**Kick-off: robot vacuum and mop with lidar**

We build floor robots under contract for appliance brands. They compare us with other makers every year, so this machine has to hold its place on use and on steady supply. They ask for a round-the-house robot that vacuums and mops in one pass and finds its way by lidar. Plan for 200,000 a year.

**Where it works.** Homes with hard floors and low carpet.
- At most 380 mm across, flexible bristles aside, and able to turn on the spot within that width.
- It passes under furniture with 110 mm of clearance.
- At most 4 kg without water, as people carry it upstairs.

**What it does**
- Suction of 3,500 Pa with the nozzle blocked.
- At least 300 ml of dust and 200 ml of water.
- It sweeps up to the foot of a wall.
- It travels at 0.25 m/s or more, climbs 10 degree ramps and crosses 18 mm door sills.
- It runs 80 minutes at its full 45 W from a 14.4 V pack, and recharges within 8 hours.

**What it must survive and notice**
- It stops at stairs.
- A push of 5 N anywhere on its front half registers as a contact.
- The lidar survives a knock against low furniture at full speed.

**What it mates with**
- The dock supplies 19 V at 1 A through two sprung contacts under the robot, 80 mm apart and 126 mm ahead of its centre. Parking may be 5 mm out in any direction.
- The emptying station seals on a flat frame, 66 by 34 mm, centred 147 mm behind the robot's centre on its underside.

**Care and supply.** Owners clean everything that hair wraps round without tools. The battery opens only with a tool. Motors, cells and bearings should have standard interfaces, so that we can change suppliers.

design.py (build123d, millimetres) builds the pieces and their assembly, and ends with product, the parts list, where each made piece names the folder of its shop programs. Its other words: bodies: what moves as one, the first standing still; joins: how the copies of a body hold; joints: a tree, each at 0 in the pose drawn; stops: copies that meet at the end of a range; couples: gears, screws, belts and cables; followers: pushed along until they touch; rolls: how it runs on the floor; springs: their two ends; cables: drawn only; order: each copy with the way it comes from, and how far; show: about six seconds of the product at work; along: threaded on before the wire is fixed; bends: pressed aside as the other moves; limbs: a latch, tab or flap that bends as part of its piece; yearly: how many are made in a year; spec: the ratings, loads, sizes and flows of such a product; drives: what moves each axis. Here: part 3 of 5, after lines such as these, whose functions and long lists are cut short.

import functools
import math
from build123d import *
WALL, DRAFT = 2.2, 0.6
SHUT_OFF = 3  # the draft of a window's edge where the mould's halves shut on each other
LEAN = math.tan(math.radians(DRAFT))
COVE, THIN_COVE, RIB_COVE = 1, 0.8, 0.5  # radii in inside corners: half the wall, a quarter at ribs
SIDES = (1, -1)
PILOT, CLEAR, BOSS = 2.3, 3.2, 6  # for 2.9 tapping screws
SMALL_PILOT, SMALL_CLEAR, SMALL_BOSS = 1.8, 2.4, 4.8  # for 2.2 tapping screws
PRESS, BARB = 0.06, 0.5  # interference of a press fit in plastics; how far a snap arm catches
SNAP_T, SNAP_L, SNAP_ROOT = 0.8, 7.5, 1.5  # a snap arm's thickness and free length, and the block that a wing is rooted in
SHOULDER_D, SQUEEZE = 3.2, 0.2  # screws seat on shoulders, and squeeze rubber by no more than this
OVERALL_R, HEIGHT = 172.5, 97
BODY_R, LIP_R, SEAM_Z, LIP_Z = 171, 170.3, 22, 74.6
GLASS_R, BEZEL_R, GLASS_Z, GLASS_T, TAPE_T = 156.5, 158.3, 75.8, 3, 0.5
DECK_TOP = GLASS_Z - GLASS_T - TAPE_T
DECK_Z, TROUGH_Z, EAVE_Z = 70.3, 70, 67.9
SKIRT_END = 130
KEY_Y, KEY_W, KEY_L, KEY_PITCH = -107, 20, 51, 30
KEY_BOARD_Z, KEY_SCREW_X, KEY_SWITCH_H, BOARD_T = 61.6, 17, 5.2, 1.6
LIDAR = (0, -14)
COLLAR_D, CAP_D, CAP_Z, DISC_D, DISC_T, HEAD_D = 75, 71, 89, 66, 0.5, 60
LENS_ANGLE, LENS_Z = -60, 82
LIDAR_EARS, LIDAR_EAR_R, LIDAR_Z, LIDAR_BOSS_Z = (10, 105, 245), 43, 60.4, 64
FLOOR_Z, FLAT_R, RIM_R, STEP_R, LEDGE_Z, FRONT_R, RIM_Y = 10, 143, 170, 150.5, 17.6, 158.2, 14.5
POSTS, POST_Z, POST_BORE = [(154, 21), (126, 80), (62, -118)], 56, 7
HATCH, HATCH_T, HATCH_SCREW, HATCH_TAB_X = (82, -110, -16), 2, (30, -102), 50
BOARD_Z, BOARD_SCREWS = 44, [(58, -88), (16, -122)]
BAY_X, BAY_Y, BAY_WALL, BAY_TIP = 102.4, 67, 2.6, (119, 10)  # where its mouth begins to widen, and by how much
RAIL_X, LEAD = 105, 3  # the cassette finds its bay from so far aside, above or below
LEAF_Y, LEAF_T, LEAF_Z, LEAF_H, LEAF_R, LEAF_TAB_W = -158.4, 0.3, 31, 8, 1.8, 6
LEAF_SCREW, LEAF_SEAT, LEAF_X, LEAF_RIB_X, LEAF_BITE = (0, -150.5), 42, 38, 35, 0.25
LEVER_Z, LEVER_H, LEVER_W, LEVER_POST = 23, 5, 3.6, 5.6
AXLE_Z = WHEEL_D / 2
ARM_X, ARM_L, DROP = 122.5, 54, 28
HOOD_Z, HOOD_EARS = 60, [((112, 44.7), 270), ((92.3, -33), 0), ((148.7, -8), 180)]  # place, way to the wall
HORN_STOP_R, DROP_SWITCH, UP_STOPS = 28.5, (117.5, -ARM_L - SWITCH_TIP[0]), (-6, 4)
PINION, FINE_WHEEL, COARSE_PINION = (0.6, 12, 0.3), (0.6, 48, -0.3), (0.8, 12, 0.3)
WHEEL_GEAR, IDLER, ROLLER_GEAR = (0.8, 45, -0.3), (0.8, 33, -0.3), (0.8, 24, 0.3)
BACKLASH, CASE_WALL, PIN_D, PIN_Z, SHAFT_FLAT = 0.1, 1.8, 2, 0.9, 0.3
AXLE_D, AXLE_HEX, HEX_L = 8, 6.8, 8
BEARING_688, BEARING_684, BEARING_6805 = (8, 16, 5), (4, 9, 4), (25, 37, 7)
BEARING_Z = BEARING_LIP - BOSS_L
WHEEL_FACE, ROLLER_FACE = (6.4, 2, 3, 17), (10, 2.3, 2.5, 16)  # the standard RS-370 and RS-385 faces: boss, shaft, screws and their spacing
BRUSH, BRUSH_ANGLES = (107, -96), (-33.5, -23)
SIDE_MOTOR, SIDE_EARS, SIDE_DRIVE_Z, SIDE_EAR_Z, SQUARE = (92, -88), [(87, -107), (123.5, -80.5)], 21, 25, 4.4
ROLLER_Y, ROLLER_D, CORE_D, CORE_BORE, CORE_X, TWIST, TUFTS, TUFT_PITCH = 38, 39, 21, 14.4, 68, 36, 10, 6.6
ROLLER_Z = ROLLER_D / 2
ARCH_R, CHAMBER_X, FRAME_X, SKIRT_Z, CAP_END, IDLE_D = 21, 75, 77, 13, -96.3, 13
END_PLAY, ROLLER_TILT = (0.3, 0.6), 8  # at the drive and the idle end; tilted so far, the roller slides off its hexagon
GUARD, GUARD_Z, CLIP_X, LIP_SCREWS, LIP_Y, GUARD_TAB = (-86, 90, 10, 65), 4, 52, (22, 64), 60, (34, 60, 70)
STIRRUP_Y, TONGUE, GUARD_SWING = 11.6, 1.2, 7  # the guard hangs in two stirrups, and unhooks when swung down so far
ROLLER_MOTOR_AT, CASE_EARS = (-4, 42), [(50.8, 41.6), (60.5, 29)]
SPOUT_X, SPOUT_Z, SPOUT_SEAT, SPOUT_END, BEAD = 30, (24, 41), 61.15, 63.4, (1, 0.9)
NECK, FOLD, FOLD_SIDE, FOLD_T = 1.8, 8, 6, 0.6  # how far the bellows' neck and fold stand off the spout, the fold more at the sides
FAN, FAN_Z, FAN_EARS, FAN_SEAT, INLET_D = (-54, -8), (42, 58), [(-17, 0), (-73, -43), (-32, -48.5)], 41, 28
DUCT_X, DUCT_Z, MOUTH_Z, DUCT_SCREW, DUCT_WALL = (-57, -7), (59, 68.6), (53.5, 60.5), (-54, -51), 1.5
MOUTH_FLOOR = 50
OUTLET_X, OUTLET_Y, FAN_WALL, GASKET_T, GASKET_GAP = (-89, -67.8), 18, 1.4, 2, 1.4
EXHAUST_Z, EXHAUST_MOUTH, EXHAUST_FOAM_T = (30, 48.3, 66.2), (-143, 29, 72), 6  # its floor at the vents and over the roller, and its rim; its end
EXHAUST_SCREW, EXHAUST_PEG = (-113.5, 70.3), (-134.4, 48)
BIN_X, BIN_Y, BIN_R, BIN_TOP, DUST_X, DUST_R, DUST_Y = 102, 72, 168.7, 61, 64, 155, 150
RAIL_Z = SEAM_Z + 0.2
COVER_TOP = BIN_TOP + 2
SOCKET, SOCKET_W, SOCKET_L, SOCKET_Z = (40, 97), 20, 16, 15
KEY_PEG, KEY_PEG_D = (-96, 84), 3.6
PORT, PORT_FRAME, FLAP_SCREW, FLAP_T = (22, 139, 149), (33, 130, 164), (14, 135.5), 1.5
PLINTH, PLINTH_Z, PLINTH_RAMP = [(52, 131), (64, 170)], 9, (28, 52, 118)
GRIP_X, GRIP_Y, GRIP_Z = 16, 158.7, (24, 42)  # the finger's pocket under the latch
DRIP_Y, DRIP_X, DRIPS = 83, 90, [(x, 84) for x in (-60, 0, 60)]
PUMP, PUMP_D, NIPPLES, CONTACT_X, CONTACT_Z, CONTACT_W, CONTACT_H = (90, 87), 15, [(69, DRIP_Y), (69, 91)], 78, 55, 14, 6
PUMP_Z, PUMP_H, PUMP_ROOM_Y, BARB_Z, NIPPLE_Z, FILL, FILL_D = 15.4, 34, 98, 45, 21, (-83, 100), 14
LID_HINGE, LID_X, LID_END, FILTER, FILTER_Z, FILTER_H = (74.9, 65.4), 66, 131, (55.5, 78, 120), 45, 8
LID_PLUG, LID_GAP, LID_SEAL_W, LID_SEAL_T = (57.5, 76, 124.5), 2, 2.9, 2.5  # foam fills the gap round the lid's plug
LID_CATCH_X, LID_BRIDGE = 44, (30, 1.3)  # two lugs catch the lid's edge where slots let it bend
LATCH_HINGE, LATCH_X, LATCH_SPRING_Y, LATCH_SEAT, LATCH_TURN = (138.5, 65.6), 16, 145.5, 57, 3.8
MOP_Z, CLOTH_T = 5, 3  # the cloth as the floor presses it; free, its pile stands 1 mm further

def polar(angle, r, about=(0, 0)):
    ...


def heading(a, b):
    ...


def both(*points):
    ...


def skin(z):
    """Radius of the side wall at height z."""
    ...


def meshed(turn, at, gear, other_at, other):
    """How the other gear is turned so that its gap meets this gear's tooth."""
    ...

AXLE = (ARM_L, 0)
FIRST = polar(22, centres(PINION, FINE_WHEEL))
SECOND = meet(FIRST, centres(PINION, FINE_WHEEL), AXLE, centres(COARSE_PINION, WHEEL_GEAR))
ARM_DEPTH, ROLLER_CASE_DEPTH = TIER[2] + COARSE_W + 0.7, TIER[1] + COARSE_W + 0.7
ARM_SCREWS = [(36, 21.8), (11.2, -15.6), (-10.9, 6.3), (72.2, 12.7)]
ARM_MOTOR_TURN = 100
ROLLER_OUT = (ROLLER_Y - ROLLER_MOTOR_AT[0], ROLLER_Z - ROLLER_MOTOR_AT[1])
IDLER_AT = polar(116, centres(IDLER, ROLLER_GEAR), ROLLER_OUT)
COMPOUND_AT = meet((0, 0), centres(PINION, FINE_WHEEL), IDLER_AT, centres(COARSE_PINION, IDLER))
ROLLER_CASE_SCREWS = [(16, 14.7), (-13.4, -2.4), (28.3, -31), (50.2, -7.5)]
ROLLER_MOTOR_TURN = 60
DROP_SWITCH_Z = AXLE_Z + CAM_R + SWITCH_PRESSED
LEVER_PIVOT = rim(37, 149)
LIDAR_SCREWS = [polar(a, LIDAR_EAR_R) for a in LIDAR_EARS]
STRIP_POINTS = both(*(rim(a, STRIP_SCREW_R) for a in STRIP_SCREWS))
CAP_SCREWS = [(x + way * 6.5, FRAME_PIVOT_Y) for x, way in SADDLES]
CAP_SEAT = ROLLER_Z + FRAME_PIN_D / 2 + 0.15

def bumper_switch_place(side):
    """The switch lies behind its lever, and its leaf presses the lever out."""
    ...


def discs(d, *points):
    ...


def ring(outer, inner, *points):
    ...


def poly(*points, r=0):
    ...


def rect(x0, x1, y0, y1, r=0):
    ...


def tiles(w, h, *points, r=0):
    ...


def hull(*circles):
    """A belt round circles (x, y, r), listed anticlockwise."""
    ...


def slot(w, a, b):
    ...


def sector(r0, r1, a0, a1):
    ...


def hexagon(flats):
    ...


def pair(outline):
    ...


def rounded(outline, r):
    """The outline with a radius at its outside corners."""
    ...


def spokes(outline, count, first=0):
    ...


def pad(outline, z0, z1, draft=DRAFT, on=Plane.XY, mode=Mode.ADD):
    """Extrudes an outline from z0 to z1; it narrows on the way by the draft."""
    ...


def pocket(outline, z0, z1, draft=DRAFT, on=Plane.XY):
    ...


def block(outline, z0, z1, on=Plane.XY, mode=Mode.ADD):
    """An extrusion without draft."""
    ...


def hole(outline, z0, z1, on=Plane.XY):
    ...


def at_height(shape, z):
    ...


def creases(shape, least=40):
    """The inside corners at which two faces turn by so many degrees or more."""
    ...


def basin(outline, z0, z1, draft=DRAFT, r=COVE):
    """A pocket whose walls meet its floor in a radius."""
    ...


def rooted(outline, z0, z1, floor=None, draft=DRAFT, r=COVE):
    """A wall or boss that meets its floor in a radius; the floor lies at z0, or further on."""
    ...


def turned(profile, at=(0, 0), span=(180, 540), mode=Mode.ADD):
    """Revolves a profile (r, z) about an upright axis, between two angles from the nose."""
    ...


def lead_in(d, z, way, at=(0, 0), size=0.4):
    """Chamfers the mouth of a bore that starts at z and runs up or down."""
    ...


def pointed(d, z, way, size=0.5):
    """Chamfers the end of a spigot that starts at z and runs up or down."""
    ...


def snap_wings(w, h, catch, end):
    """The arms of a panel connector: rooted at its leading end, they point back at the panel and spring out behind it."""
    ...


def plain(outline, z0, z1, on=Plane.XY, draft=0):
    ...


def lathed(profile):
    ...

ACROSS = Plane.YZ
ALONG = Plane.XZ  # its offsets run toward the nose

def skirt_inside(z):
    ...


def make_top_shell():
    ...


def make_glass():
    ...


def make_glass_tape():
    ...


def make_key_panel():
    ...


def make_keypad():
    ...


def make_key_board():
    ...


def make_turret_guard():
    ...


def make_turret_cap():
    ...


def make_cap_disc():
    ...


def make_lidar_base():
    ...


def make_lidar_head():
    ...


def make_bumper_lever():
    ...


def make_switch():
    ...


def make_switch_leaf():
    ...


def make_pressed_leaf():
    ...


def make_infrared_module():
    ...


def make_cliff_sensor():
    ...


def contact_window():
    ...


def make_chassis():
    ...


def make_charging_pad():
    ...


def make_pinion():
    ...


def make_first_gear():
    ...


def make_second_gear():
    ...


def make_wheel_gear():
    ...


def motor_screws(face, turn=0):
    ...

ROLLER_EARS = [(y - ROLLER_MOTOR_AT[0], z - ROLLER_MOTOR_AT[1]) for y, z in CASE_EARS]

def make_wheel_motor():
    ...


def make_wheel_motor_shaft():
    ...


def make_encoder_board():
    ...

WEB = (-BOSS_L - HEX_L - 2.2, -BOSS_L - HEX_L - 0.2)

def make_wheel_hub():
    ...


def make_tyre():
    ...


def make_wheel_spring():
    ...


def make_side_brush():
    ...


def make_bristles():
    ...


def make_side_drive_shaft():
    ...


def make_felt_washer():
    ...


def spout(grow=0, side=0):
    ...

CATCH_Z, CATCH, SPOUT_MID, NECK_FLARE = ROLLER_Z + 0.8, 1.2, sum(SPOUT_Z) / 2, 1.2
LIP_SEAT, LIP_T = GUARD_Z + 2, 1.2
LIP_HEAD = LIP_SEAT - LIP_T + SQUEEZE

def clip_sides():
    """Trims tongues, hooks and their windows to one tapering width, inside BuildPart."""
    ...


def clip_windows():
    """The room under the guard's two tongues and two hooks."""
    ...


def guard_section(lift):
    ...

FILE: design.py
def make_roller_guard():
    outer, lip_screws = ARCH_R + 2, both(*((x, LIP_Y) for x in LIP_SCREWS))
    with BuildPart() as clips:
        y, seat = ROLLER_Y + outer + CATCH, CATCH_Z + 0.05
        hook = poly((y + 0.1, GUARD_Z), (y + 1.85, GUARD_Z), (y + 1.45, CATCH_Z + 2.7), (y + 0.3, CATCH_Z + 2.7), (y - 0.6, CATCH_Z + 0.5), (y - 0.6, seat), (y + 0.1, seat))
        y = STIRRUP_Y
        tongue = poly((y, GUARD_Z), (y + 2.3, GUARD_Z), (y + 1.6, CATCH_Z + 1.8), (y - 0.6, CATCH_Z + 1.8), (y - TONGUE, CATCH_Z + 0.9), (y - TONGUE, seat), (y, seat))
        block(hook + tongue, -CLIP_X - 7, CLIP_X + 7, ACROSS)
        clip_sides()
    above_sole = poly(*guard_section(1), (GUARD[3], 30), (GUARD[2], 30))
    with BuildPart() as walls:
        pad(rect(-FRAME_X + 0.2, FRAME_X - 0.2, ROLLER_Y - outer, ROLLER_Y + outer) - rect(-CHAMBER_X, CHAMBER_X, ROLLER_Y - ARCH_R, ROLLER_Y + ARCH_R), GUARD_Z, SKIRT_Z)
        block(above_sole, -100, 100, ACROSS, Mode.INTERSECT)
    with BuildPart() as fittings:
        rooted(rect(CAP_END + 0.3, -CHAMBER_X - 1, ROLLER_Y - 8.5, ROLLER_Y + 8.5) - rect(CAP_END + 2, -FRAME_X, ROLLER_Y - 6.8, ROLLER_Y + 6.8), GUARD_Z, SKIRT_Z, GUARD_Z + 2, r=THIN_COVE)
        hole(rect(-100, CAP_END, 0, 80), GUARD_Z, SKIRT_Z)
        pad(discs(SMALL_BOSS, *lip_screws), GUARD_Z, SKIRT_Z)
        for back, top in ((1, SKIRT_Z), (0, SKIRT_Z + 2.5)):  # lugs inside the frame's rear wall keep the tongues hooked
            pad(pair(rect(CORE_X + 1, CHAMBER_X - 2, ROLLER_Y + ARCH_R - 1.6, ROLLER_Y + ARCH_R + back)), GUARD_Z, top)
        add(clips.part)
        block(above_sole, -100, 100, ACROSS, Mode.INTERSECT)
    with BuildPart() as part:
        block(poly(*guard_section(0), *guard_section(2)[::-1]), GUARD[0], GUARD[1], ACROSS)
        fillet(creases(part.part).sort_by(Axis.Y)[0], COVE)
        add(walls.part)
        fillet(creases(part.part).filter_by(lambda e: e.length < GUARD[1] - GUARD[0]), THIN_COVE)
        block(rect(CAP_END, GUARD[0] + 1, ROLLER_Y - 11, ROLLER_Y + 11, 2), GUARD_Z, GUARD_Z + 2)
        block(pair(rect(*GUARD_TAB[:2], LIP_Y, GUARD_TAB[2], 3)), LIP_SEAT, LIP_SEAT + 2)  # finger tabs
        add(fittings.part)
        hole(discs(20.3, (ROLLER_Y, ROLLER_Z)), CHAMBER_X - 1, FRAME_X + 1, ACROSS)
        hole(rect(-CHAMBER_X + 1.5, CHAMBER_X - 1.5, 22.5, 53, 2), GUARD_Z - 1, SKIRT_Z)
        add(clip_windows(), mode=Mode.SUBTRACT)
        block(discs(SHOULDER_D, *lip_screws), LIP_SEAT, LIP_HEAD)
        hole(discs(SMALL_PILOT, *lip_screws), LIP_HEAD, SKIRT_Z - 0.9)
    return part.part


def make_guard_lip():
    with BuildPart() as part:
        block(poly((63.5, LIP_SEAT), (55.2, LIP_SEAT), (52.5, 0.6), (53.5, 0.6), (56, LIP_SEAT - LIP_T), (63.5, LIP_SEAT - LIP_T)), -CHAMBER_X, CHAMBER_X, ACROSS)
        hole(discs(SHOULDER_D, *both(*((x, LIP_Y) for x in LIP_SCREWS))), LIP_SEAT - 2, LIP_SEAT)
    return part.part


def make_pivot_cap():
    with BuildPart() as part:
        block(rect(-8.3, 4, -6.6, 6.6, 1), 0, 2)
        block(tiles(2.6, 1.4, (-6, 5.9), (-6, -5.9)), 0, -1.5)  # straddle the saddle, so that the cap can't turn
        hole(discs(CLEAR), 0, 2)
    return part.part


TUFT_D, TUFT_ROOT = 2.5, CORE_D / 2 - 2.2
TUFT_PLACES = [(s * z, row + 90 + TWIST * (z / CORE_X - 0.5)) for row in (0, 180) for z in (TUFT_PITCH * (k + 0.5) for k in range(TUFTS)) for s in SIDES]


def radial(z, angle):
    return Plane((0, 0, z), (0, 0, 1), (*polar(angle, 1), 0))


def plug_keys(play=0):
    return spokes(rect(5, CORE_BORE / 2 + 1.1 + play, -1.5 - play, 1.5 + play), 2, TWIST / 2)


def roller_tube():
    with BuildPart() as part:
        block(discs(CORE_D), -CORE_X, CORE_X)
        for s in SIDES:
            pocket(discs(CORE_BORE), s * CORE_X, s * 1)
            pocket(plug_keys(0.05), s * CORE_X, s * (CORE_X - 8))
    return part.part


def make_roller_core():
    drill = lathed([(0, TUFT_ROOT - 0.3 * TUFT_D), (TUFT_D / 2, TUFT_ROOT), (TUFT_D / 2, CORE_D), (0, CORE_D)])
    with BuildPart() as part:
        add(roller_tube())
        add([radial(*at).location * drill for at in TUFT_PLACES], mode=Mode.SUBTRACT)
    return part.part


def make_roller_blades():
    blades = Rot(0, 0, -TWIST / 2) * poly((CORE_D / 2 - 1, -1), (ROLLER_D / 2 - 0.05, -0.5), (ROLLER_D / 2 - 0.05, 0.5), (CORE_D / 2 - 1, 1))
    with BuildPart() as half:
        add([Solid.extrude_linear_with_rotation((Rot(0, 0, a) * blades).face(), (0, 0, 0), (0, 0, CORE_X - 1), TWIST) for a in (0, 180)])
        block(discs(CORE_D + 3), CORE_X - 3.5, CORE_X)
    with BuildPart() as part:
        add([half.part, half.part.mirror(Plane.XY)])
        hole(discs(CORE_D), -CORE_X - 1, CORE_X + 1)
    return part.part


def make_tuft():
    return plain(discs(TUFT_D + PRESS), 0, ROLLER_D / 2 - 0.1 - TUFT_ROOT)


def plug_features():
    pad(discs(26), 0, 2, 2)
    pad(discs(CORE_BORE - 0.1), 0, -10)
    pointed(CORE_BORE - 0.3, -10, 1)
    pad(plug_keys(), 0, -7.5)


def make_drive_plug():
    face = FRAME_X + BEARING_Z - END_PLAY[0] - CORE_X
    with BuildPart() as part:
        plug_features()
        rooted(ring(24.6, 21.2), 2, face + END_PLAY[0], draft=2, r=RIB_COVE)  # keeps hair from the bearing
        block(discs(12), 2, face - 1.5)
        block(discs(10.4), 2, face)
        pocket(rounded(hexagon(AXLE_HEX + 0.3), COVE), face, -8)
        lead_in(AXLE_HEX + 0.3, face, -1, size=0.3)
    return part.part


IDLE_PIN_L, IDLE_PIN_IN, CAP_FLANGE = 16, 7, (16, 1.8)
IDLE_FACE = CAP_FLANGE[1] + END_PLAY[1] - CHAMBER_X


def make_idle_plug():
    face = -IDLE_FACE - CORE_X
    with BuildPart() as part:
        plug_features()
        turned([(0, 2), (4, 2), (2.7, face), (0, face)])  # the bearing is pressed on to this shoulder
        pad(ring(CAP_FLANGE[0] + 4.2, CAP_FLANGE[0] + 1.2), 2, face + 0.8, 2)  # keeps hair from the bearing
        pocket(ring(11.4, 7.2), -10, 0, 1.2)
        add(Pos(0, 0, -IDLE_PIN_IN) * make_pin(BEARING_684[0], IDLE_PIN_L), mode=Mode.SUBTRACT)
    return part.part


def make_idle_cap():
    length, r, wide, (flange, t) = IDLE_FACE - CAP_END - END_PLAY[1], (BEARING_684[1] - PRESS) / 2, BEARING_684[2], CAP_FLANGE
    return lathed([(r, 0.3), (r + 0.3, 0), (flange / 2, 0), (flange / 2, t), (IDLE_D / 2, t), (IDLE_D / 2 - 0.25, length), (4.6, length), (4.4, 8.5), (0, 8.5), (0, 6.5),
                   (3.55, 6.5), (3.7, wide), (r, wide)])


# The bellows, of 30 Shore silicone: a collar behind the spout's bead, one deep fold that takes 2.6 N at full float, and a neck buttoned into the bay's wall.
# The fold's sections, as y and how far each stands off the spout
COLLAR_Y, FLANGE_Y, LIP_YS = (SPOUT_SEAT + 0.05, SPOUT_END - BEAD[0]), (BAY_Y - 0.8, BAY_Y + 0.3), (BAY_Y + BAY_WALL - 0.05, BAY_Y + BAY_WALL + 0.95)
FOLD_OUTSIDE = [(COLLAR_Y[1] - FOLD_T, 1.6, 0), (SPOUT_END - 0.7, FOLD, FOLD_SIDE), (SPOUT_END + 1.6, FOLD, FOLD_SIDE), (FLANGE_Y[0], NECK + 1.2, 0)]
FOLD_INSIDE = [(COLLAR_Y[1], 1.6, 0), (SPOUT_END - 0.15, FOLD - FOLD_T, FOLD_SIDE), (SPOUT_END + 1.05, FOLD - FOLD_T, FOLD_SIDE), (FLANGE_Y[0] - 0.5, NECK + 0.6, 0), (FLANGE_Y[0], 0.6, 0)]


def bellows_passage():
    with BuildPart() as part:
        loft([ALONG.offset(-y) * spout(*off) for y, *off in FOLD_INSIDE], ruled=True)
        block(spout(-0.15), -COLLAR_Y[0], -COLLAR_Y[1], ALONG)  # stretched over the spout
        block(spout(0.6), -FLANGE_Y[0], -LIP_YS[1], ALONG)
    return part.part


def make_bellows():
    with BuildPart() as part:
        loft([ALONG.offset(-y) * spout(*off) for y, *off in FOLD_OUTSIDE], ruled=True)
        for grow, (y0, y1) in ((1.6, COLLAR_Y), (NECK + 1.2, FLANGE_Y), (NECK, (FLANGE_Y[1], LIP_YS[0])), (NECK + 1.2, LIP_YS)):
            block(spout(grow), -y0, -y1, ALONG)
        add(bellows_passage(), mode=Mode.SUBTRACT)
    return part.part


SEAL_W, BAY_SEAL_T, OUTLET_SEAL_T = 4, 4, 3.8  # the cassette squeezes both of its seals by 30%
BAY_SEAL_Y, BAY_SEAL_OFF = BAY_Y + BAY_WALL + 0.2 - (SPOUT_MID - FLOOR_Z) * LEAN, NECK + 1.6
BAY_SEAL = (2 * (SPOUT_X + BAY_SEAL_OFF + SEAL_W), SPOUT_Z[1] - SPOUT_Z[0] + 2 * (BAY_SEAL_OFF + SEAL_W), 8 + BAY_SEAL_OFF + SEAL_W)


def make_bay_seal():
    w, h, r = BAY_SEAL
    return plain(tiles(w, h, r=r) - tiles(w - 2 * SEAL_W, h - 2 * SEAL_W, r=r - SEAL_W), 0, BAY_SEAL_T)

# ---- Fan and ducts ----

def volute(grow=0):
    """The blower's spiral, with its outlet astern."""
    tongue, end, r = OUTLET_X[1] - FAN[0] + grow, OUTLET_Y - FAN[1] - grow, 27.6
    spiral = [(tongue, math.sqrt((r + grow) ** 2 - tongue ** 2))] + [polar(120 - a, r + (FAN[0] - OUTLET_X[0] - r) * (a / 300) ** 1.5 + grow) for a in range(50, 301, 50)]
    with BuildSketch() as sketch:
        with BuildLine():
            for k in (0, 2, 4):
                ThreePointArc(*spiral[k:k + 3])
            Polyline(spiral[-1], (spiral[-1][0], end), (tongue, end), spiral[0])
        make_face()
    return sketch.sketch


GROMMET_H = 3.6
OUTLET = (OUTLET_X[1] - OUTLET_X[0] - 2 * FAN_WALL, FAN_Z[1] - FAN_Z[0] - 2 * FAN_WALL)
OUTLET_AT, GASKET_W = (sum(OUTLET_X) / 2, sum(FAN_Z) / 2), FAN_WALL + 1


def make_fan():
    low, high = FAN_Z
    ears = [(x - FAN[0], y - FAN[1]) for x, y in FAN_EARS]
    with BuildPart() as part:
        block(volute(), low, high)
        block(Sketch() + [slot(9, at, polar(heading(at, (0, 0)), 16, at)) for at in ears], FAN_SEAT + 1, FAN_SEAT + GROMMET_H - 1)
        turned([(0, 21), (12, 21), (13, 22), (13, low - 5), (19, low - 5), (19, low), (0, low)])  # motor and driver
        block(discs(INLET_D + 2), high, DUCT_Z[0] + DUCT_WALL)
        block(Pos(OUTLET_AT[0] - FAN[0], OUTLET_AT[1]) * tiles(*(v + 2 * GASKET_W for v in OUTLET), r=1), FAN[1] - OUTLET_Y + 1.2, FAN[1] - OUTLET_Y, ALONG)  # the outlet's flange
        hole(volute(-FAN_WALL), low + FAN_WALL, high - FAN_WALL)
        hole(discs(INLET_D), high - 2, DUCT_Z[0] + DUCT_WALL)
        hole(discs(3.06), 26, low + 2)
        hole(discs(5.4, *ears), FAN_SEAT, FAN_SEAT + GROMMET_H)
    return part.part


def make_impeller():
    low, high = FAN_Z[0] + 2, FAN_Z[1] - 2
    with BuildPart() as part:
        turned([(0, 26.1), (1.5, 26.1), (1.5, low), (25, low), (25, low + 1), (8, low + 1.5), (0, low + 7)])
        turned([(14, high - 1), (25, high - 4), (25, high - 3), (14, high)])
        block(spokes(slot(1, polar(0, 14.8), polar(38, 24.3)), 9), low + 0.5, high - 3.2)
    return part.part


def make_grommet():
    return lathed([(1.5, 0), (4, 0), (4, 1), (2.7, 1), (2.7, GROMMET_H - 1), (4, GROMMET_H - 1), (4, GROMMET_H), (1.5, GROMMET_H)])


INLET_SEAL = (38, INLET_D + 2, 1.5)


def make_fan_gasket():
    return plain(tiles(*(v + 2 * GASKET_W for v in OUTLET), r=1) - tiles(*OUTLET, r=0.5), 0, GASKET_T)


def make_inlet_seal():
    return plain(ring(*INLET_SEAL[:2]), 0, INLET_SEAL[2])


MOUTH_Y = BAY_Y + BAY_WALL + 0.1


def duct_outline(grow=0):
    (x0, x1), r = DUCT_X, INLET_D / 2 + 3.6 + grow
    return hull((*FAN, r), (x1 - 2, BAY_Y - 6, 2 + grow), (x0 + 2, BAY_Y - 6, 2 + grow)) + rect(x0 - grow, x1 + grow, BAY_Y - 6, MOUTH_Y + grow)


def duct_side(lift):
    """The side view above the duct's floor, which steps down behind the fan."""
    return poly((-40, DUCT_Z[0] + lift), (26 + lift * 0.3, DUCT_Z[0] + lift), (46 + lift * 0.3, MOUTH_FLOOR + lift), (80, MOUTH_FLOOR + lift), (80, 80), (-40, 80))


def duct_body(inset):
    with BuildPart() as part:
        pad(duct_outline(-inset), DUCT_Z[1], MOUTH_FLOOR - 1)
        block(duct_side(inset), -100, 0, ACROSS, Mode.INTERSECT)
    return part.part


def make_duct():
    with BuildPart() as part:
        add(duct_body(0))
        add(duct_body(DUCT_WALL), mode=Mode.SUBTRACT)
        fillet(creases(part.part), THIN_COVE)
        block(slot(8, DUCT_SCREW, (FAN[0], FAN[1] - 19)) - duct_outline(-DUCT_WALL / 2), DUCT_Z[0], DUCT_Z[0] + 2)
        pocket(rect(DUCT_X[0] + 3, DUCT_X[1] - 3, MOUTH_Y - 4, MOUTH_Y + 2), DUCT_Z[1], MOUTH_Z[0])
        hole(discs(INLET_D + 2.3, FAN) + discs(CLEAR, DUCT_SCREW), DUCT_Z[0] - 1, DUCT_Z[0] + 2)
    return part.part


def make_duct_lid():
    with BuildPart() as part:
        block(duct_outline(), DUCT_Z[1], DUCT_Z[1] + DUCT_WALL)
        pad(rect(DUCT_X[0] + 3.1, DUCT_X[1] - 3.1, MOUTH_Y - DUCT_WALL, MOUTH_Y), DUCT_Z[1], MOUTH_Z[1])
    return part.part


OUTLET_SEAL = (DUCT_X[1] - DUCT_X[0] - 6 + 2 * SEAL_W, MOUTH_Z[1] - MOUTH_Z[0] + 2 * SEAL_W)


def make_outlet_seal():
    w, h = OUTLET_SEAL
    return plain(tiles(w, h, r=1 + SEAL_W) - tiles(w - 2 * SEAL_W, h - 2 * SEAL_W, r=1), 0, OUTLET_SEAL_T)


# The exhaust duct widens from the fan's throat to the foam, which lies behind the right vents: 9 l/s pass it at 8 m/s, and lose 0.1 kPa
THROAT_Y, THROAT_X, MOUTH_JAMB = OUTLET_Y + GASKET_GAP, (OUTLET_X[0] + 0.6, OUTLET_X[1] - 1.4), 2.8
EXHAUST = [(OUTLET_X[1] + 1, THROAT_Y), (-64, 50), (-76, 66.5), (-121, 66.5), (-133, EXHAUST_MOUTH[2]), EXHAUST_MOUTH[::2], EXHAUST_MOUTH[:2], (-133, EXHAUST_MOUTH[1]),
           (-127, 41), (-96, 41), (-96, 33), (OUTLET_X[0] - 1.5, THROAT_Y)]
EXHAUST_FOAM = (EXHAUST_MOUTH[2] - EXHAUST_MOUTH[1] - 2 * DUCT_WALL - 0.4, EXHAUST_Z[2] - EXHAUST_Z[0] - DUCT_WALL)


def exhaust_outline(inset=0):
    return offset(poly(*EXHAUST), -inset, kind=Kind.INTERSECTION, mode=Mode.PRIVATE) if inset else poly(*EXHAUST)


def exhaust_body(inset):
    """Its floor rises from the throat over the roller frame, and falls toward the vents."""
    low, over, top = EXHAUST_Z
    with BuildPart() as room:
        block(poly((-150, low + inset), (-132 - 0.4 * inset, low + inset), (-116 - 0.4 * inset, over + inset), (-50, over + inset), (-50, top), (-150, top)), 0, -80, ALONG)
        sill = FAN_Z[0] - 1.5 + inset
        block(poly((0, sill), (THROAT_Y + 2 - 0.3 * inset, sill), (THROAT_Y + 10 - 0.3 * inset, over + inset), (0, over + inset)), -100, -50, ACROSS)
    with BuildPart() as part:
        pad(exhaust_outline(inset), top, low - 1)
        add(room.part, mode=Mode.INTERSECT)
    return part.part


def exhaust_openings():
    """The throat and the mouth, open at the top."""
    x, y0, y1 = EXHAUST_MOUTH
    with BuildPart() as part:
        pad(rect(*THROAT_X, THROAT_Y - 2, THROAT_Y + 3.4), EXHAUST_Z[2], FAN_Z[0] + FAN_WALL, SHUT_OFF)
        pad(rect(x - 2, x + 4.4, y0 + MOUTH_JAMB, y1 - MOUTH_JAMB), EXHAUST_Z[2], EXHAUST_Z[0] + 3.5, SHUT_OFF)
    return part.part


def make_exhaust_duct():
    low, _, top = EXHAUST_Z
    with BuildPart() as leg:
        pad(slot(9, EXHAUST_SCREW, (EXHAUST_SCREW[0], EXHAUST_SCREW[1] - 0.8)), top, AXLE_Z)
        add(exhaust_body(DUCT_WALL), mode=Mode.SUBTRACT)
    with BuildPart() as part:
        add(exhaust_body(0))
        add(exhaust_body(DUCT_WALL), mode=Mode.SUBTRACT)
        fillet(creases(part.part), THIN_COVE)
        add(leg.part)
        add(exhaust_openings(), mode=Mode.SUBTRACT)
        pocket(discs(6.6, EXHAUST_SCREW), top, AXLE_Z + 2)
        hole(discs(CLEAR, EXHAUST_SCREW), AXLE_Z, AXLE_Z + 2)
        hole(discs(3.1, EXHAUST_PEG), low, low + DUCT_WALL + 0.5)
    return part.part


def make_exhaust_lid():
    top, (x, y0, y1), (x0, x1), lintel = EXHAUST_Z[2], EXHAUST_MOUTH, THROAT_X, FAN_Z[1] - FAN_WALL
    with BuildPart() as part:
        pad(rect(x0, x1, THROAT_Y, THROAT_Y + DUCT_WALL), top, lintel)
        pad(rect(x0 + 0.1, x1 - 0.1, 0, 40), top, lintel, SHUT_OFF, mode=Mode.INTERSECT)
        block(exhaust_outline(), top, top + DUCT_WALL)
        block(rect(x, x + DUCT_WALL, y0 + MOUTH_JAMB + 0.2, y1 - MOUTH_JAMB - 0.2), top, top - 2)
    return part.part


def make_exhaust_foam():
    """Coarse and open-celled, 20 pores an inch."""
    return plain(tiles(*EXHAUST_FOAM, r=1), 0, EXHAUST_FOAM_T)



def bin_outline(inset=0):
    x, y = BIN_X - inset, BIN_Y + inset
    return discs(2 * (BIN_R - inset)) & pair(poly((0, y), (x - LEAD + 0.4 * inset, y), (x, y + 2 * LEAD - 0.8 * inset), (x, 200), (0, 200)))


def dust_outline(grow=0):
    return discs(2 * (DUST_R + grow)) & rect(-DUST_X - grow, DUST_X + grow, BIN_Y + 2 - 2 * grow, DUST_Y + grow)


def grip_outline(grow=0):
    return rect(-GRIP_X - grow, GRIP_X + grow, GRIP_Y - grow, 180, 3 + grow)


def water_outline(inset=0):
    wall = 1.6 + inset
    return bin_outline(2 + inset) - dust_outline(wall) - grip_outline(wall) - rect(DUST_X, 110, 60, PUMP_ROOM_Y + wall)


def plinth_outline(inset=0):
    (x0, y0), (x1, y1) = PLINTH
    return pair(poly((0, y0 + inset), (x0 - 0.75 * inset, y0 + inset), (x1 - inset, y1), (0, y1)))


def bin_floor(lift, wall=None):
    """All that lies above the underside, from so far inside it; the plinth is hollow. Inside, the slope meets floor and wall in a radius."""
    knee, rise = (158.5 - lift * 0.4, FLOOR_Z + lift), 15.5 / 13.5
    end = wall or 172 - lift * 0.4
    with BuildPart() as part:
        turned(poly((0, knee[1]), knee, (end, knee[1] + (end - knee[0]) * rise), (172, 70), (0, 70), r=2 * COVE if wall else 0), span=(100, 260))
        pad(plinth_outline(lift), 30, FLOOR_Z + lift)
    return part.part


def drip_outline(grow):
    return slot(4 + 2 * grow, (-DRIP_X + 2, DRIP_Y), (DRIP_X - 2, DRIP_Y))


def suction_outline(grow):
    """The channel that leads under the pump room's wall, from the tank to the second nipple."""
    (x, y), reach = NIPPLES[1], 4 if grow else 0
    return slot(2.6 + 2 * grow, (x, y - reach), (x, PUMP_ROOM_Y + 6))


def inlet():
    return spout(-2)


FLAP_HEAD = FLOOR_Z - FLAP_T + SQUEEZE
SEAL_SEAT_X, SEAL_SEAT_Z = BAY_SEAL[0] / 2 + 0.5, [SPOUT_MID - s * (BAY_SEAL[1] + 1) / 2 for s in SIDES]
WELD, KEY_TOP = 0.4, 15  # the energy director's height; it is drawn standing, before the weld melts it down
RAIL_Y = (BIN_Y + 2 * LEAD, 124)
SKI = [(RAIL_Y[0], RAIL_Z + LEAD), (RAIL_Y[0] + 2 * LEAD, RAIL_Z)]  # the rail's nose lifts a cassette that comes in low


def weld_line():
    """The middle of every wall's top."""
    inner = (dust_outline(1.15) - dust_outline(0.45)) + (grip_outline(1.15) - grip_outline(0.45)) + rect(DUST_X + 0.8, 110, PUMP_ROOM_Y + 0.45, PUMP_ROOM_Y + 1.15)
    return (bin_outline(0.85) - bin_outline(1.55)) + (inner & bin_outline(1.2))


def make_cassette():
    sockets, flap_screws, floor, wall_top = both(SOCKET), both(FLAP_SCREW), FLOOR_Z + 2, BIN_TOP - WELD
    x, y0, y1 = PORT_FRAME
    inside_frame = rect(-x + 1.8, x - 1.8, y0 + 1.8, y1 - 1.8, 2.2)
    with BuildPart() as rooms:
        pad(water_outline() + dust_outline() + (bin_outline(2) & (rect(DUST_X + 1.6, 110, 60, PUMP_ROOM_Y) + grip_outline())), BIN_TOP, floor)
        fillet(rooms.edges() - at_height(rooms.part, BIN_TOP), COVE)
        add(bin_floor(2, BIN_R - 2 - (BIN_TOP - RAIL_Z) * LEAN), mode=Mode.INTERSECT)
    with BuildPart() as plinth:  # two ramps lead up to it
        pad(plinth_outline(0.2) & bin_outline(0.3), FLOOR_Z, PLINTH_Z, 0)
        inner, outer, start = PLINTH_RAMP
        for s in SIDES:
            block(poly((start, FLOOR_Z), (PLINTH[0][1] + 0.2, PLINTH_Z), (PLINTH[0][1] + 0.2, FLOOR_Z)), s * inner, s * (outer - 0.2), ACROSS)
        hole(inside_frame, FLOOR_Z, FLOOR_Z - 3)
        rooted(rect(-x, x, y0, y1, 4) - inside_frame, FLOOR_Z, FLOOR_Z - 3.5, draft=0, r=THIN_COVE)  # the station seals on this frame; the flap's screw heads lie within it
    with BuildPart() as part:
        pad(bin_outline(), RAIL_Z, wall_top)
        pad(bin_outline(), RAIL_Z, FLOOR_Z)
        add(bin_floor(0), mode=Mode.INTERSECT)
        for s in SIDES:
            block(poly(*SKI, (RAIL_Y[1], RAIL_Z), (RAIL_Y[1], RAIL_Z + 2), *((y + 0.5, z + 2) for y, z in SKI[::-1])), s * (BIN_X - 1), s * (RAIL_X - 0.3), ACROSS)
        add(plinth.part)
        block(discs(SHOULDER_D, *flap_screws), FLOOR_Z, FLAP_HEAD)
        add(rooms.part, mode=Mode.SUBTRACT)
        pad(weld_line(), wall_top, BIN_TOP, 30)
        rooted(drip_outline(4), floor - 1, 15.4, floor, 0, THIN_COVE)
        block(suction_outline(4) & rect(0, 110, 0, PUMP_ROOM_Y + 3), floor - 1, 15.4)
        block(suction_outline(4), floor - 1, floor + 0.8)
        rooted(tiles(SOCKET_W + 3.6, SOCKET_L + 3.6, *sockets, r=4.8), floor - 1, SOCKET_Z + 1.8, floor)
        pad(slot(KEY_PEG_D + 3.4, KEY_PEG, (KEY_PEG[0] - 1.2, KEY_PEG[1])), floor - 1, KEY_TOP + 1.8)
        pad(discs(SMALL_BOSS, *flap_screws), floor - 1, 17)
        pad(ring(PUMP_D + 3.4, PUMP_D - 3, PUMP) - tiles(6, 20, (PUMP[0] + 8.6, PUMP[1])), floor - 1, PUMP_Z + 4, 1)
        hole(discs(PUMP_D - PRESS, PUMP), PUMP_Z, PUMP_Z + 4)
        lead_in(PUMP_D - PRESS, PUMP_Z + 4, -1, PUMP)
        pad(discs(3, *NIPPLES), 15, NIPPLE_Z)
        hole(drip_outline(2.5) + suction_outline(2.5), FLOOR_Z, FLOOR_Z + 1.2)
        basin(drip_outline(0) + suction_outline(0), FLOOR_Z, 13.8, 0, THIN_COVE)
        pocket(tiles(SOCKET_W, SOCKET_L, *sockets, r=3), FLOOR_Z, SOCKET_Z)
        pocket(discs(KEY_PEG_D + 0.4, KEY_PEG), FLOOR_Z, KEY_TOP + 0.3)  # the mop holder fits one way only
        hole(discs(1.4, *NIPPLES), 13, NIPPLE_Z)
        hole(discs(SMALL_PILOT, *flap_screws), FLAP_HEAD, 15.8)
        hole(rect(-PORT[0], PORT[0], PORT[1], PORT[2], 3), FLOOR_Z - 1, floor + 0.5)  # the emptying port
        hole(inlet() + contact_window(), -BIN_Y + 1, -BIN_Y - 3, ALONG)
        low, high = SEAL_SEAT_Z  # the bay seal's seat leans as the bay's wall does, so that the squeeze is even
        hole(poly((BIN_Y - 1, low), (BIN_Y + 0.3 + (high - low) * LEAN, low), (BIN_Y + 0.3, high), (BIN_Y - 1, high)), -SEAL_SEAT_X, SEAL_SEAT_X, ACROSS)
        pocket(rect(DUCT_X[0] + 3, DUCT_X[1] - 3, BIN_Y - 1, BIN_Y + 3), BIN_TOP, MOUTH_Z[0])
        pocket(rect(0.5 - GRIP_X, GRIP_X - 0.5, GRIP_Y + 4, 180), BIN_TOP, GRIP_Z[0])  # a fingertip reaches through here, and pulls on the fascia
    return part.part


def make_drip_bar():
    return plain(drip_outline(2.4) + suction_outline(2.4) - discs(1.2, *DRIPS), FLOOR_Z, FLOOR_Z + 1.2)


def grip_notch():
    with BuildPart() as part:
        pad(rect(-GRIP_X, GRIP_X, 160, 180), RAIL_Z - 1, GRIP_Z[1])
    return part.part


def make_fascia():
    top, inside = EAVE_Z - 0.4, lambda z: BIN_R - (z - RAIL_Z) * LEAN
    with BuildPart() as part:
        turned([(BIN_R, RAIL_Z), (skin(RAIL_Z), RAIL_Z), (skin(top), top), (inside(top), top)], span=(SKIRT_END - 1, 361 - SKIRT_END))
        pad(sector(160, 180, SKIRT_END + 0.1, 359.9 - SKIRT_END), RAIL_Z - 0.1, top + 1, mode=Mode.INTERSECT)
        pocket(rect(-LATCH_X - 0.6, LATCH_X + 0.6, 160, 180), top, 52.5)  # for the latch
        add(grip_notch(), mode=Mode.SUBTRACT)
    return part.part


def lid_plug(grow=0):
    x, y0, y1 = LID_PLUG
    return rect(-x - grow, x + grow, y0 - grow, y1 + grow, 1 + grow)


LID_TOP = COVER_TOP + 1.8
LID_CATCH = [(LID_END + 0.1, COVER_TOP), (LID_END + 0.1, LID_TOP - 0.05), (LID_END - 0.45, LID_TOP + 0.6), (LID_END - 0.45, LID_TOP + 0.8), (LID_END + 0.3, LID_TOP + 2.1),
             (LID_END + 1.8, LID_TOP + 2.1), (LID_END + 2.3, COVER_TOP)]  # lets go at a lift of 8 N


def make_tank_cover():
    inset = (BIN_TOP - RAIL_Z) * LEAN
    spring = (0, LATCH_SPRING_Y)
    with BuildPart() as part:
        block(bin_outline(inset), BIN_TOP, COVER_TOP)
        block(rounded(water_outline(0.1), COVE) - water_outline(1.3), BIN_TOP - 2, BIN_TOP)  # a tongue all round the tank locates it, and holds the melt in the seam
        for s in SIDES:
            block(poly(*LID_CATCH), s * (LID_CATCH_X - 3), s * (LID_CATCH_X + 3), ACROSS)
        pad(discs(8.4, spring), BIN_TOP, LATCH_SEAT - 1.4)
        pad(tiles(1.6, 8, (PUMP[0] + 4, PUMP[1])), BIN_TOP, PUMP_Z + PUMP_H + WELD, 1)  # holds the pump down
        for (y, z), x, r in ((LID_HINGE, LID_X + 0.3, 2.2), (LATCH_HINGE, LATCH_X + 0.3, 2.1)):
            lug = discs(2 * r, (y, z)) + rect(y - r, y + r, COVER_TOP - 1, z)
            for s in SIDES:
                block(lug, s * x, s * (x + 4), ACROSS)
                hole(discs(2, (y, z)), s * x, s * (x + 4), ACROSS)
        pocket(discs(5.6, spring), COVER_TOP, LATCH_SEAT)
        hole(lid_plug(LID_GAP) + discs(FILL_D, FILL), BIN_TOP - 1, COVER_TOP)
        pocket(lid_plug(LID_SEAL_W), COVER_TOP, COVER_TOP - (LID_SEAL_W - LID_GAP), 45)  # leads the lid's seal in
    return part.part


def lid_outlet():
    return rect(DUCT_X[0] + 3, DUCT_X[1] - 3, *MOUTH_Z)


def make_dust_lid():
    x, y0, y1 = FILTER
    top, (span, bridge) = LID_TOP, LID_BRIDGE
    bead = poly((x + 0.04, FILTER_Z + 0.5), (x + 0.04, FILTER_Z), (x - 0.2, FILTER_Z - 0.2), (x - 0.2, FILTER_Z - 0.5), (x + 0.4, FILTER_Z - 1.3), (x + 1.8, FILTER_Z - 1.3), (x + 1.8, FILTER_Z + 0.5))
    with BuildPart() as part:
        block(rect(-LID_X, LID_X, LID_HINGE[0], LID_END, 2) - tiles(span, 1.2, *both((LID_CATCH_X, LID_END - bridge - 0.6)), r=0.5), COVER_TOP, top)
        block(discs(4.4, LID_HINGE) + rect(LID_HINGE[0] - 2.2, LID_HINGE[0], LID_HINGE[1], LID_HINGE[1] + 2.2), -LID_X, LID_X, ACROSS)  # its corner stops the lid
        rooted(rect(-x - 2, x + 2, y0 - 2, y1 + 1.8, 1) - rect(-x + 0.15, x - 0.15, y0 + 0.15, y1 - 0.15, COVE), COVER_TOP, FILTER_Z, r=THIN_COVE)
        block(pair(bead), -y0 - 10, -y1 + 10, ALONG)  # keep the filter in
        block((lid_plug() & rect(-100, 100, y1, 200)) - rect(-x, x, y1, LID_PLUG[2] - 1.4), COVER_TOP, COVER_TOP - LID_SEAL_T)
        hole(lid_outlet(), -y0 + 3, -y0 - 1, ALONG)
        rooted(tiles(1.4, 30, *both((30, 102))), COVER_TOP, FILTER_Z + FILTER_H, r=THIN_COVE)  # the filter stops on these
        block(rect(-12, 12, LID_END - 3, LID_END - 1.4), top, top + 2)  # finger rib
        for s in SIDES:
            hole(discs(2.15, LID_HINGE), s * (LID_X - 7), s * LID_X, ACROSS)
    return part.part


def make_filter():
    x, y0, y1 = FILTER
    with BuildPart() as part:
        pad(rect(-x - 0.08, x + 0.08, y0 - 0.08, y1 + 0.08, COVE + 0.25) - rect(-x + 2, x - 2, y0 + 2, y1 - 2), FILTER_Z, FILTER_Z + FILTER_H)
        block(pair(tiles(1.2, 16, (x - 1.4, (y0 + y1) / 2))), FILTER_Z - 9, FILTER_Z)  # pull tabs
        folds = [(-x + 1.5 + k * (2 * x - 3) / 42, FILTER_Z + (1 if k % 2 else FILTER_H - 1.4)) for k in range(43)]
        block(poly(*folds, *((u, z + 0.8) for u, z in folds[::-1])), -y0 - 1, -y1 + 1, ALONG)
    return part.part


def make_lid_seal():
    return plain(lid_plug(LID_SEAL_W) - lid_plug(), 0, LID_SEAL_T)


FILTER_SEAL = (DUCT_X[1] - DUCT_X[0], COVER_TOP - LID_SEAL_T - MOUTH_Z[0] + 3, 3)  # width, height, bar
FILTER_SEAL_OUTLINE = [(s * x, y) for s in SIDES for x, y in [(FILTER_SEAL[0] / 2, 0), (FILTER_SEAL[0] / 2, FILTER_SEAL[1]), (FILTER_SEAL[0] / 2 - FILTER_SEAL[2], FILTER_SEAL[1]),
                                                             (FILTER_SEAL[0] / 2 - FILTER_SEAL[2], FILTER_SEAL[2])][::s]]


def make_filter_seal():
    """Under the lid's seal, round the clean air's outlet: no dust passes the filter by."""
    return plain(poly(*FILTER_SEAL_OUTLINE), 0, LID_SEAL_W)


INLET_FLAP, INLET_FLAP_TOP = (2 * SPOUT_X, 20, 0.5), SPOUT_Z[1] + 3
INLET_FLAP_Y = BIN_Y + 2 + (BIN_TOP - INLET_FLAP_TOP) * LEAN


def make_inlet_flap():
    """The air lifts it; it falls shut when the fan stops, and keeps the dust in."""
    w, h, t = INLET_FLAP
    return plain(rect(-w / 2, w / 2, -h, 0, 2), 0, t)


LATCH_Z = (65.4, 67.4)


def make_latch():
    (y, z), (low, high), catch = LATCH_HINGE, LATCH_Z, skirt_inside(EAVE_Z) - 0.06  # the seals push it against the shell
    with BuildPart() as part:
        block(discs(2 * 170.4) & rect(-LATCH_X, LATCH_X, y - 5, 180), low, high)
        block(discs(4.2, LATCH_HINGE), -LATCH_X, LATCH_X, ACROSS)
        block(rect(-LATCH_X, LATCH_X, y - 5, y - 3.5), COVER_TOP, low)  # its stop
        pad(ring(2 * 170.4, 2 * 169) & rect(-LATCH_X, LATCH_X, y, 180), low, 56)  # thumb pad
        turned([(catch - 3.6, high - 0.5), (catch, high - 0.5), (catch, high + 0.5), (catch - 0.25, high + 2), (catch - 0.9, high + 2), (catch - 3.6, high)], span=(177, 183))
        block(discs(3.4, (0, LATCH_SPRING_Y)), low - 2, low)
        hole(discs(2.15, LATCH_HINGE), -LATCH_X, LATCH_X, ACROSS)
    return part.part


LATCH_SPRING = (5, 0.5, LATCH_Z[0] - LATCH_SEAT)


def make_latch_spring():
    d, wire, length = LATCH_SPRING
    return plain(ring(d, d - 2 * wire), 0, length)


def make_fill_plug():
    r = FILL_D / 2
    with BuildPart() as part:
        turned([(0, 1.6), (r + 2, 1.6), (r + 2, 0), (r + 0.3, 0), (r + 0.3, -2), (r + 0.7, -2.6), (r - 0.6, -4.5), (r - 1.7, -4.5), (r - 1.7, 0), (0, 0)])
        hole(discs(0.8), 0, 1.6)  # lets air in as the pump draws
        block(rect(-3, 3, r, r + 9, 1.5), 0.4, 1.6)
    return part.part


FLAP = (-PORT[0] - 4, PORT[0] + 4, FLAP_SCREW[1] - 3.3, PORT[2] + 7)
FLAP_LEAF_X, FLAP_LEAF_T = 20, 0.1
FLAP_LEAF = [(5.6, 0), (3, -12), (14, 1.8)]  # length and slope of its root, its dip and its arm
FLAP_LEAF_FREE = 5  # free, its arm is bent so much further than it sits: it shuts the flap with 0.5 N against 0.06 N of dirt


def make_emptying_flap():
    return plain(rect(*FLAP, 3) - discs(SHOULDER_D, *both(FLAP_SCREW)), 0, FLAP_T)


def make_flap_spring():
    top = [(FLAP[2], 0)]
    for length, slope in FLAP_LEAF:
        top.append(polar(slope, length, top[-1]))
    with BuildPart() as part:
        block(poly(*top, *((y, z - FLAP_LEAF_T) for y, z in top[::-1])), -FLAP_LEAF_X, FLAP_LEAF_X, ACROSS)
        hole(discs(SMALL_CLEAR, *both(FLAP_SCREW)), -1, 1)
    return part.part


BARB_X = NIPPLES[0][0] + 9  # the tubes turn down from here at three diameters' radius


def make_pump():
    with BuildPart() as part:
        block(discs(PUMP_D), 0, 22)
        block(tiles(16, 16, r=3), 22, PUMP_H)
        block(discs(3, *((y - PUMP[1], BARB_Z - PUMP_Z) for _, y in NIPPLES)), 0, BARB_X - PUMP[0], ACROSS)
    return part.part


CONTACT_Y, CONTACT_L = (BAY_Y + BAY_WALL - 0.2, BIN_Y + 0.3), 2 + SNAP_L + SNAP_ROOT  # the two walls' faces, and the blocks' length


def contact_block(wall, reach):
    """Its flange takes the pins' thrust, and two wings catch behind the wall."""
    with BuildPart() as part:
        block(tiles(CONTACT_W - 0.2, CONTACT_H - 0.2), -CONTACT_L, 0)
        block(tiles(CONTACT_W + 3, CONTACT_H + 2), 0, 1)
        snap_wings(CONTACT_W - 0.2, CONTACT_H - 0.2, -wall, -CONTACT_L)
        block(discs(2, (-4, 0), (0, 0), (4, 0)), 1, reach)
    return part.part


def make_spring_contacts():
    return contact_block(2, CONTACT_Y[1] - CONTACT_Y[0] - 1.1)


def make_contact_pads():
    return contact_block(1.85, 1.1)


MOP_X, MOP_Y, TAPE_H, DRIP_D = 100, 80, 1, 4
MOP = [(-MOP_X, MOP_Y), (MOP_X, MOP_Y), (MOP_X, 106), (76, 129), (-76, 129), (-MOP_X, 106)]
MOP_NOSE = [(BIN_Y + 0.3, FLOOR_Z), (BIN_Y + 0.3, FLOOR_Z - 0.6), (MOP_Y - 1, CLOTH_T), (MOP_Y - 0.2, CLOTH_T)]  # rides over a sill, and covers the tapes' edge
MAGNET_D, MAGNET_T = 8, 2


def make_mop_holder():
    top, plugs = MOP_Z + 2, both(SOCKET)
    seat = SOCKET_Z - MAGNET_T
    with BuildPart() as part:
        block(poly(*MOP, r=5) + rect(-MOP_X, MOP_X, MOP_Y - 1, MOP_Y + 6), MOP_Z, top)
        block(poly(*MOP_NOSE, (MOP_Y - 0.2, top), (MOP_Y - 2, top), (BIN_Y + 3, FLOOR_Z)), -MOP_X, MOP_X, ACROSS)
        ribs = rect(-90, 90, MOP_Y, 106, 3) - rect(-88.6, 88.6, MOP_Y + 1.4, 104.6, 2) - tiles(30, 10, *both((SOCKET[0], 106)))
        block(ribs + rect(-72, 72, 123, 124.4) - pair(rect(PLINTH_RAMP[0] - 1, PLINTH_RAMP[1] + 1, 120, 130)), top, FLOOR_Z)
        pad(tiles(SOCKET_W - 0.3, SOCKET_L - 0.3, *plugs, r=3), top, seat)
        pad(discs(KEY_PEG_D, KEY_PEG), top, KEY_TOP)
        pocket(tiles(SOCKET_W - 4, SOCKET_L - 4, *plugs, r=1.5), MOP_Z, seat - MAGNET_T - 1.4)
        hole(discs(MAGNET_D + 0.1, *plugs), seat - MAGNET_T, seat)
        hole(discs(DRIP_D, *DRIPS), MOP_Z, top)
    return part.part


def make_mop_cloth():
    return plain(poly(*MOP, r=5), 0, CLOTH_T)


def make_hook_tape():
    """It backs and holds the whole cloth."""
    return plain(poly(*MOP, r=5) - discs(DRIP_D, *DRIPS), 0, TAPE_H)


# ---- Standard parts ----

def make_screw(d, length, head, high, tapping=True):
    point = [(0.1 * d, -length), (d / 2, 0.8 * d - length)] if tapping else [(0.38 * d, -length), (d / 2, 0.12 * d - length)]
    with BuildPart() as part:
        turned([(0, -length), *point, (d / 2, 0), (head / 2, 0), (head / 2, 0.55 * high), (0.32 * head, high), (0, high)])
        hole(tiles(0.5 * head, 0.12 * head) + tiles(0.12 * head, 0.5 * head), 0.45 * high, high)
    return part.part


def make_pin(d, length):
    c = 0.1 * d
    return lathed([(0, 0), (d / 2 - c, 0), (d / 2, c), (d / 2, length - c), (d / 2 - c, length), (0, length)])


def make_knurled_pin(d, length):
    with BuildPart() as part:
        add(make_pin(d, length))
        block(discs(d + PRESS), 0.4, 3.6)
    return part.part


def make_inner_ring(bore, outside, width):
    return plain(ring(bore + 0.32 * (outside - bore), bore), 0, width)


def make_outer_ring(bore, outside, width):
    return plain(ring(outside, bore + 0.32 * (outside - bore) + 0.06), 0, width)


def make_washer():
    return plain(ring(7, 3.2), 0, 0.5)


def make_magnet():
    return plain(discs(MAGNET_D), 0, MAGNET_T)


# ---- Where the copies lie ----

def at(point, z, turn=0):
    return Location((*point, z), turn)


def hanging(point, z):
    """Upside down: a screw that goes in from below."""
    return Location((*point, z), (180, 0, 0))


def along_x(x, point, way=1):
    return Plane((x, *point), (0, way, 0), (way, 0, 0)).location


def astern(x, y, z):
    return Plane((x, y, z), (-1, 0, 0), (0, 1, 0)).location


def in_arm(side, point=(0, 0), w=0, turn=None):
    frame = along_x(side * ARM_X, (-ARM_L, AXLE_Z), side) * Pos(side * point[0], point[1], w)
    return frame if turn is None else frame * Rot(0, 0, turn if side > 0 else 180 - turn)


def in_case(point=(0, 0), w=0, turn=0):
    return along_x(FRAME_X, ROLLER_MOTOR_AT) * at(point, w, turn)


def in_roller(x=0, way=1):
    return along_x(0, (ROLLER_Y, ROLLER_Z)) * Pos(0, 0, x) * Rot(0 if way > 0 else 180, 0, 0 if way > 0 else -TWIST)


def in_brush(k):
    return at(both(BRUSH)[k], 0, BRUSH_ANGLES[k])


def in_lidar(point=(0, 0), z=0):
    return at((LIDAR[0] + point[0], LIDAR[1] + point[1]), z)


def drop_switch_place(side):
    x, y = DROP_SWITCH
    return Plane((side * x, y, DROP_SWITCH_Z), (0, 1, 0), (-1, 0, 0)).location


SECOND_TURN = meshed(0, AXLE, WHEEL_GEAR, SECOND, COARSE_PINION)
FIRST_TURN = meshed(SECOND_TURN, SECOND, FINE_WHEEL, FIRST, PINION)
PINION_TURN = meshed(FIRST_TURN, FIRST, FINE_WHEEL, (0, 0), PINION)
IDLER_TURN = meshed(0, ROLLER_OUT, ROLLER_GEAR, IDLER_AT, IDLER)
COMPOUND_TURN = meshed(IDLER_TURN, IDLER_AT, IDLER, COMPOUND_AT, COARSE_PINION)
ROLLER_PINION_TURN = meshed(COMPOUND_TURN, COMPOUND_AT, FINE_WHEEL, (0, 0), PINION)
BOARD_TOP = BOARD_Z + BOARD_T

SCREWS = {
    "shell": [hanging(p, POST_Z - 3) for p in both(*POSTS)],
    "housings": [at(p, AXLE_Z + WALL) for p in both(*(p for p, _ in HOOD_EARS))],
    "side drives": [at(p, SIDE_EAR_Z + 2) for p in both(*SIDE_EARS)],
    "levers": [at(p, LEVER_Z + LEVER_H + 0.7) for p in both(LEVER_PIVOT)],
    "leaf": [at(LEAF_SCREW, LEAF_SEAT + LEAF_T)],
    "caps": [at(p, CAP_SEAT + 2) for p in CAP_SCREWS],
    "fan": [at(p, FAN_SEAT + GROMMET_H) for p in FAN_EARS],
    "duct": [at(DUCT_SCREW, DUCT_Z[0] + 2)],
    "exhaust": [at(EXHAUST_SCREW, AXLE_Z + 2)],
    "board": [at(p, BOARD_TOP + 1.4) for p in both(*BOARD_SCREWS)],
    "hatch": [hanging(p, FLOOR_Z) for p in both(HATCH_SCREW)],
    "lidar": [in_lidar(p, LIDAR_Z) * Rot(180, 0, 0) for p in LIDAR_SCREWS],
    "left wheel": [in_arm(1, AXLE, WEB[0]) * Rot(180, 0, 0)],
    "right wheel": [in_arm(-1, AXLE, WEB[0]) * Rot(180, 0, 0)],
}
SMALL_SCREWS = {
    "left cover": [in_arm(1, p, ARM_DEPTH + CASE_WALL) for p in ARM_SCREWS],
    "right cover": [in_arm(-1, p, ARM_DEPTH + CASE_WALL) for p in ARM_SCREWS],
    "roller cover": [in_case(p, ROLLER_CASE_DEPTH + CASE_WALL) for p in ROLLER_CASE_SCREWS],
    "roller case": [in_case(p, CASE_WALL) for p in ROLLER_EARS],
    "strip": [hanging(p, SEAM_Z - 1.8) for p in STRIP_POINTS],
}
SHORT_SCREWS = {
    "lip": [hanging(p, LIP_HEAD) for p in both(*((x, LIP_Y) for x in LIP_SCREWS))],
    "keys": [hanging(p, KEY_BOARD_Z) for p in both((KEY_SCREW_X, KEY_Y))],
    "flap": [hanging(p, FLAP_HEAD - FLAP_LEAF_T) for p in both(FLAP_SCREW)],
}
# The motors' screws are fitted with thread lock
WHEEL_MOTOR_SCREWS = {f"{hand} motor": [in_arm(s, p, CASE_WALL) for p in motor_screws(WHEEL_FACE, ARM_MOTOR_TURN)] for hand, s in (("left", 1), ("right", -1))}
MOTOR_SCREWS = {"roller motor": [in_case(p, CASE_WALL) for p in motor_screws(ROLLER_FACE, ROLLER_MOTOR_TURN)]}
SCREW_KINDS = {"Screw": SCREWS, "Small screw": SMALL_SCREWS, "Short screw": SHORT_SCREWS, "Motor screw": MOTOR_SCREWS, "Wheel motor screw": WHEEL_MOTOR_SCREWS}


def all_of(groups):
    return [place for places in groups.values() for place in places]


def screws(*wanted):
    """The names of the screws of these groups."""
    return [f"{kind}-{k}" for kind, groups in SCREW_KINDS.items() for k, group in enumerate((g for g, places in groups.items() for _ in places), 1) if group in wanted]


def copies(name, *numbers):
    return [f"{name}-{k}" for k in numbers]


def point(place):
    return [round(v, 3) for v in place.position]


if __name__ == "__main__":
    screw, small_screw, short_screw = make_screw(2.9, 9.5, 5.5, 2.4), make_screw(2.2, 8, 4.2, 1.8), make_screw(2.2, 6.5, 4.2, 1.8)
    motor_screw, washer, magnet = make_screw(2.5, 5, 5, 2.1, False), make_washer(), make_magnet()
    gear_pin, short_pin, hinge_pin = make_pin(PIN_D, 16), make_pin(PIN_D, 12), make_knurled_pin(2, 10)
    inner_ring, outer_ring = make_inner_ring(*BEARING_688), make_outer_ring(*BEARING_688)
    pinion, first_gear, second_gear, wheel_gear = make_pinion(), make_first_gear(), make_second_gear(), make_wheel_gear()
    wheel_motor, wheel_shaft, encoder = make_wheel_motor(), make_wheel_motor_shaft(), make_encoder_board()
    hub, tyre, wheel_spring, switch, leaf = make_wheel_hub(), make_tyre(), make_wheel_spring(), make_switch(), make_switch_leaf()
    brush, bristles, brush_shaft, felt = make_side_brush(), make_bristles(), make_side_drive_shaft(), make_felt_washer()
    lever, eye, cliff, charging_pad = make_bumper_lever(), make_infrared_module(), make_cliff_sensor(), make_charging_pad()
    pressed_leaf, switch_screw, wheel_motor_screw = make_pressed_leaf(), make_screw(2, 10, 3.8, 1.7), make_screw(3, 5, 5.6, 2.4, False)
    tuft, pivot_cap, grommet, hook_tape = make_tuft(), make_pivot_cap(), make_grommet(), make_hook_tape()
    switch_places = [bumper_switch_place(s) for s in SIDES] + [drop_switch_place(s) for s in SIDES]
    bearing_places = [in_arm(s, AXLE, BEARING_Z) for s in SIDES] + [in_case(ROLLER_OUT, BEARING_Z)]
    lens_plane = Plane((*polar(LENS_ANGLE, 26, LIDAR), LENS_Z), z_dir=(*polar(LENS_ANGLE, 1), 0))
    home = Location()

    assembly = Compound(children=[
        home * make_chassis(),  # Chassis-1
        home * make_top_shell(),  # Top shell-1
        at((0, 0), DECK_TOP) * make_glass_tape(),  # Glass tape-1
        at((0, 0), GLASS_Z - GLASS_T) * make_glass(),  # Glass-1
        home * make_key_panel(),  # Key panel-1
        home * make_keypad(),  # Keypad-1
        at((0, 0), KEY_BOARD_Z) * make_key_board(),  # Key board-1
        in_lidar() * make_turret_guard(),  # Turret guard-1
        in_lidar() * make_turret_cap(),  # Turret cap-1
        in_lidar(z=HEIGHT - DISC_T) * make_cap_disc(),  # Cap disc-1
        in_lidar() * make_lidar_base(),  # Lidar base-1
        in_lidar() * make_lidar_head(),  # Lidar head-1
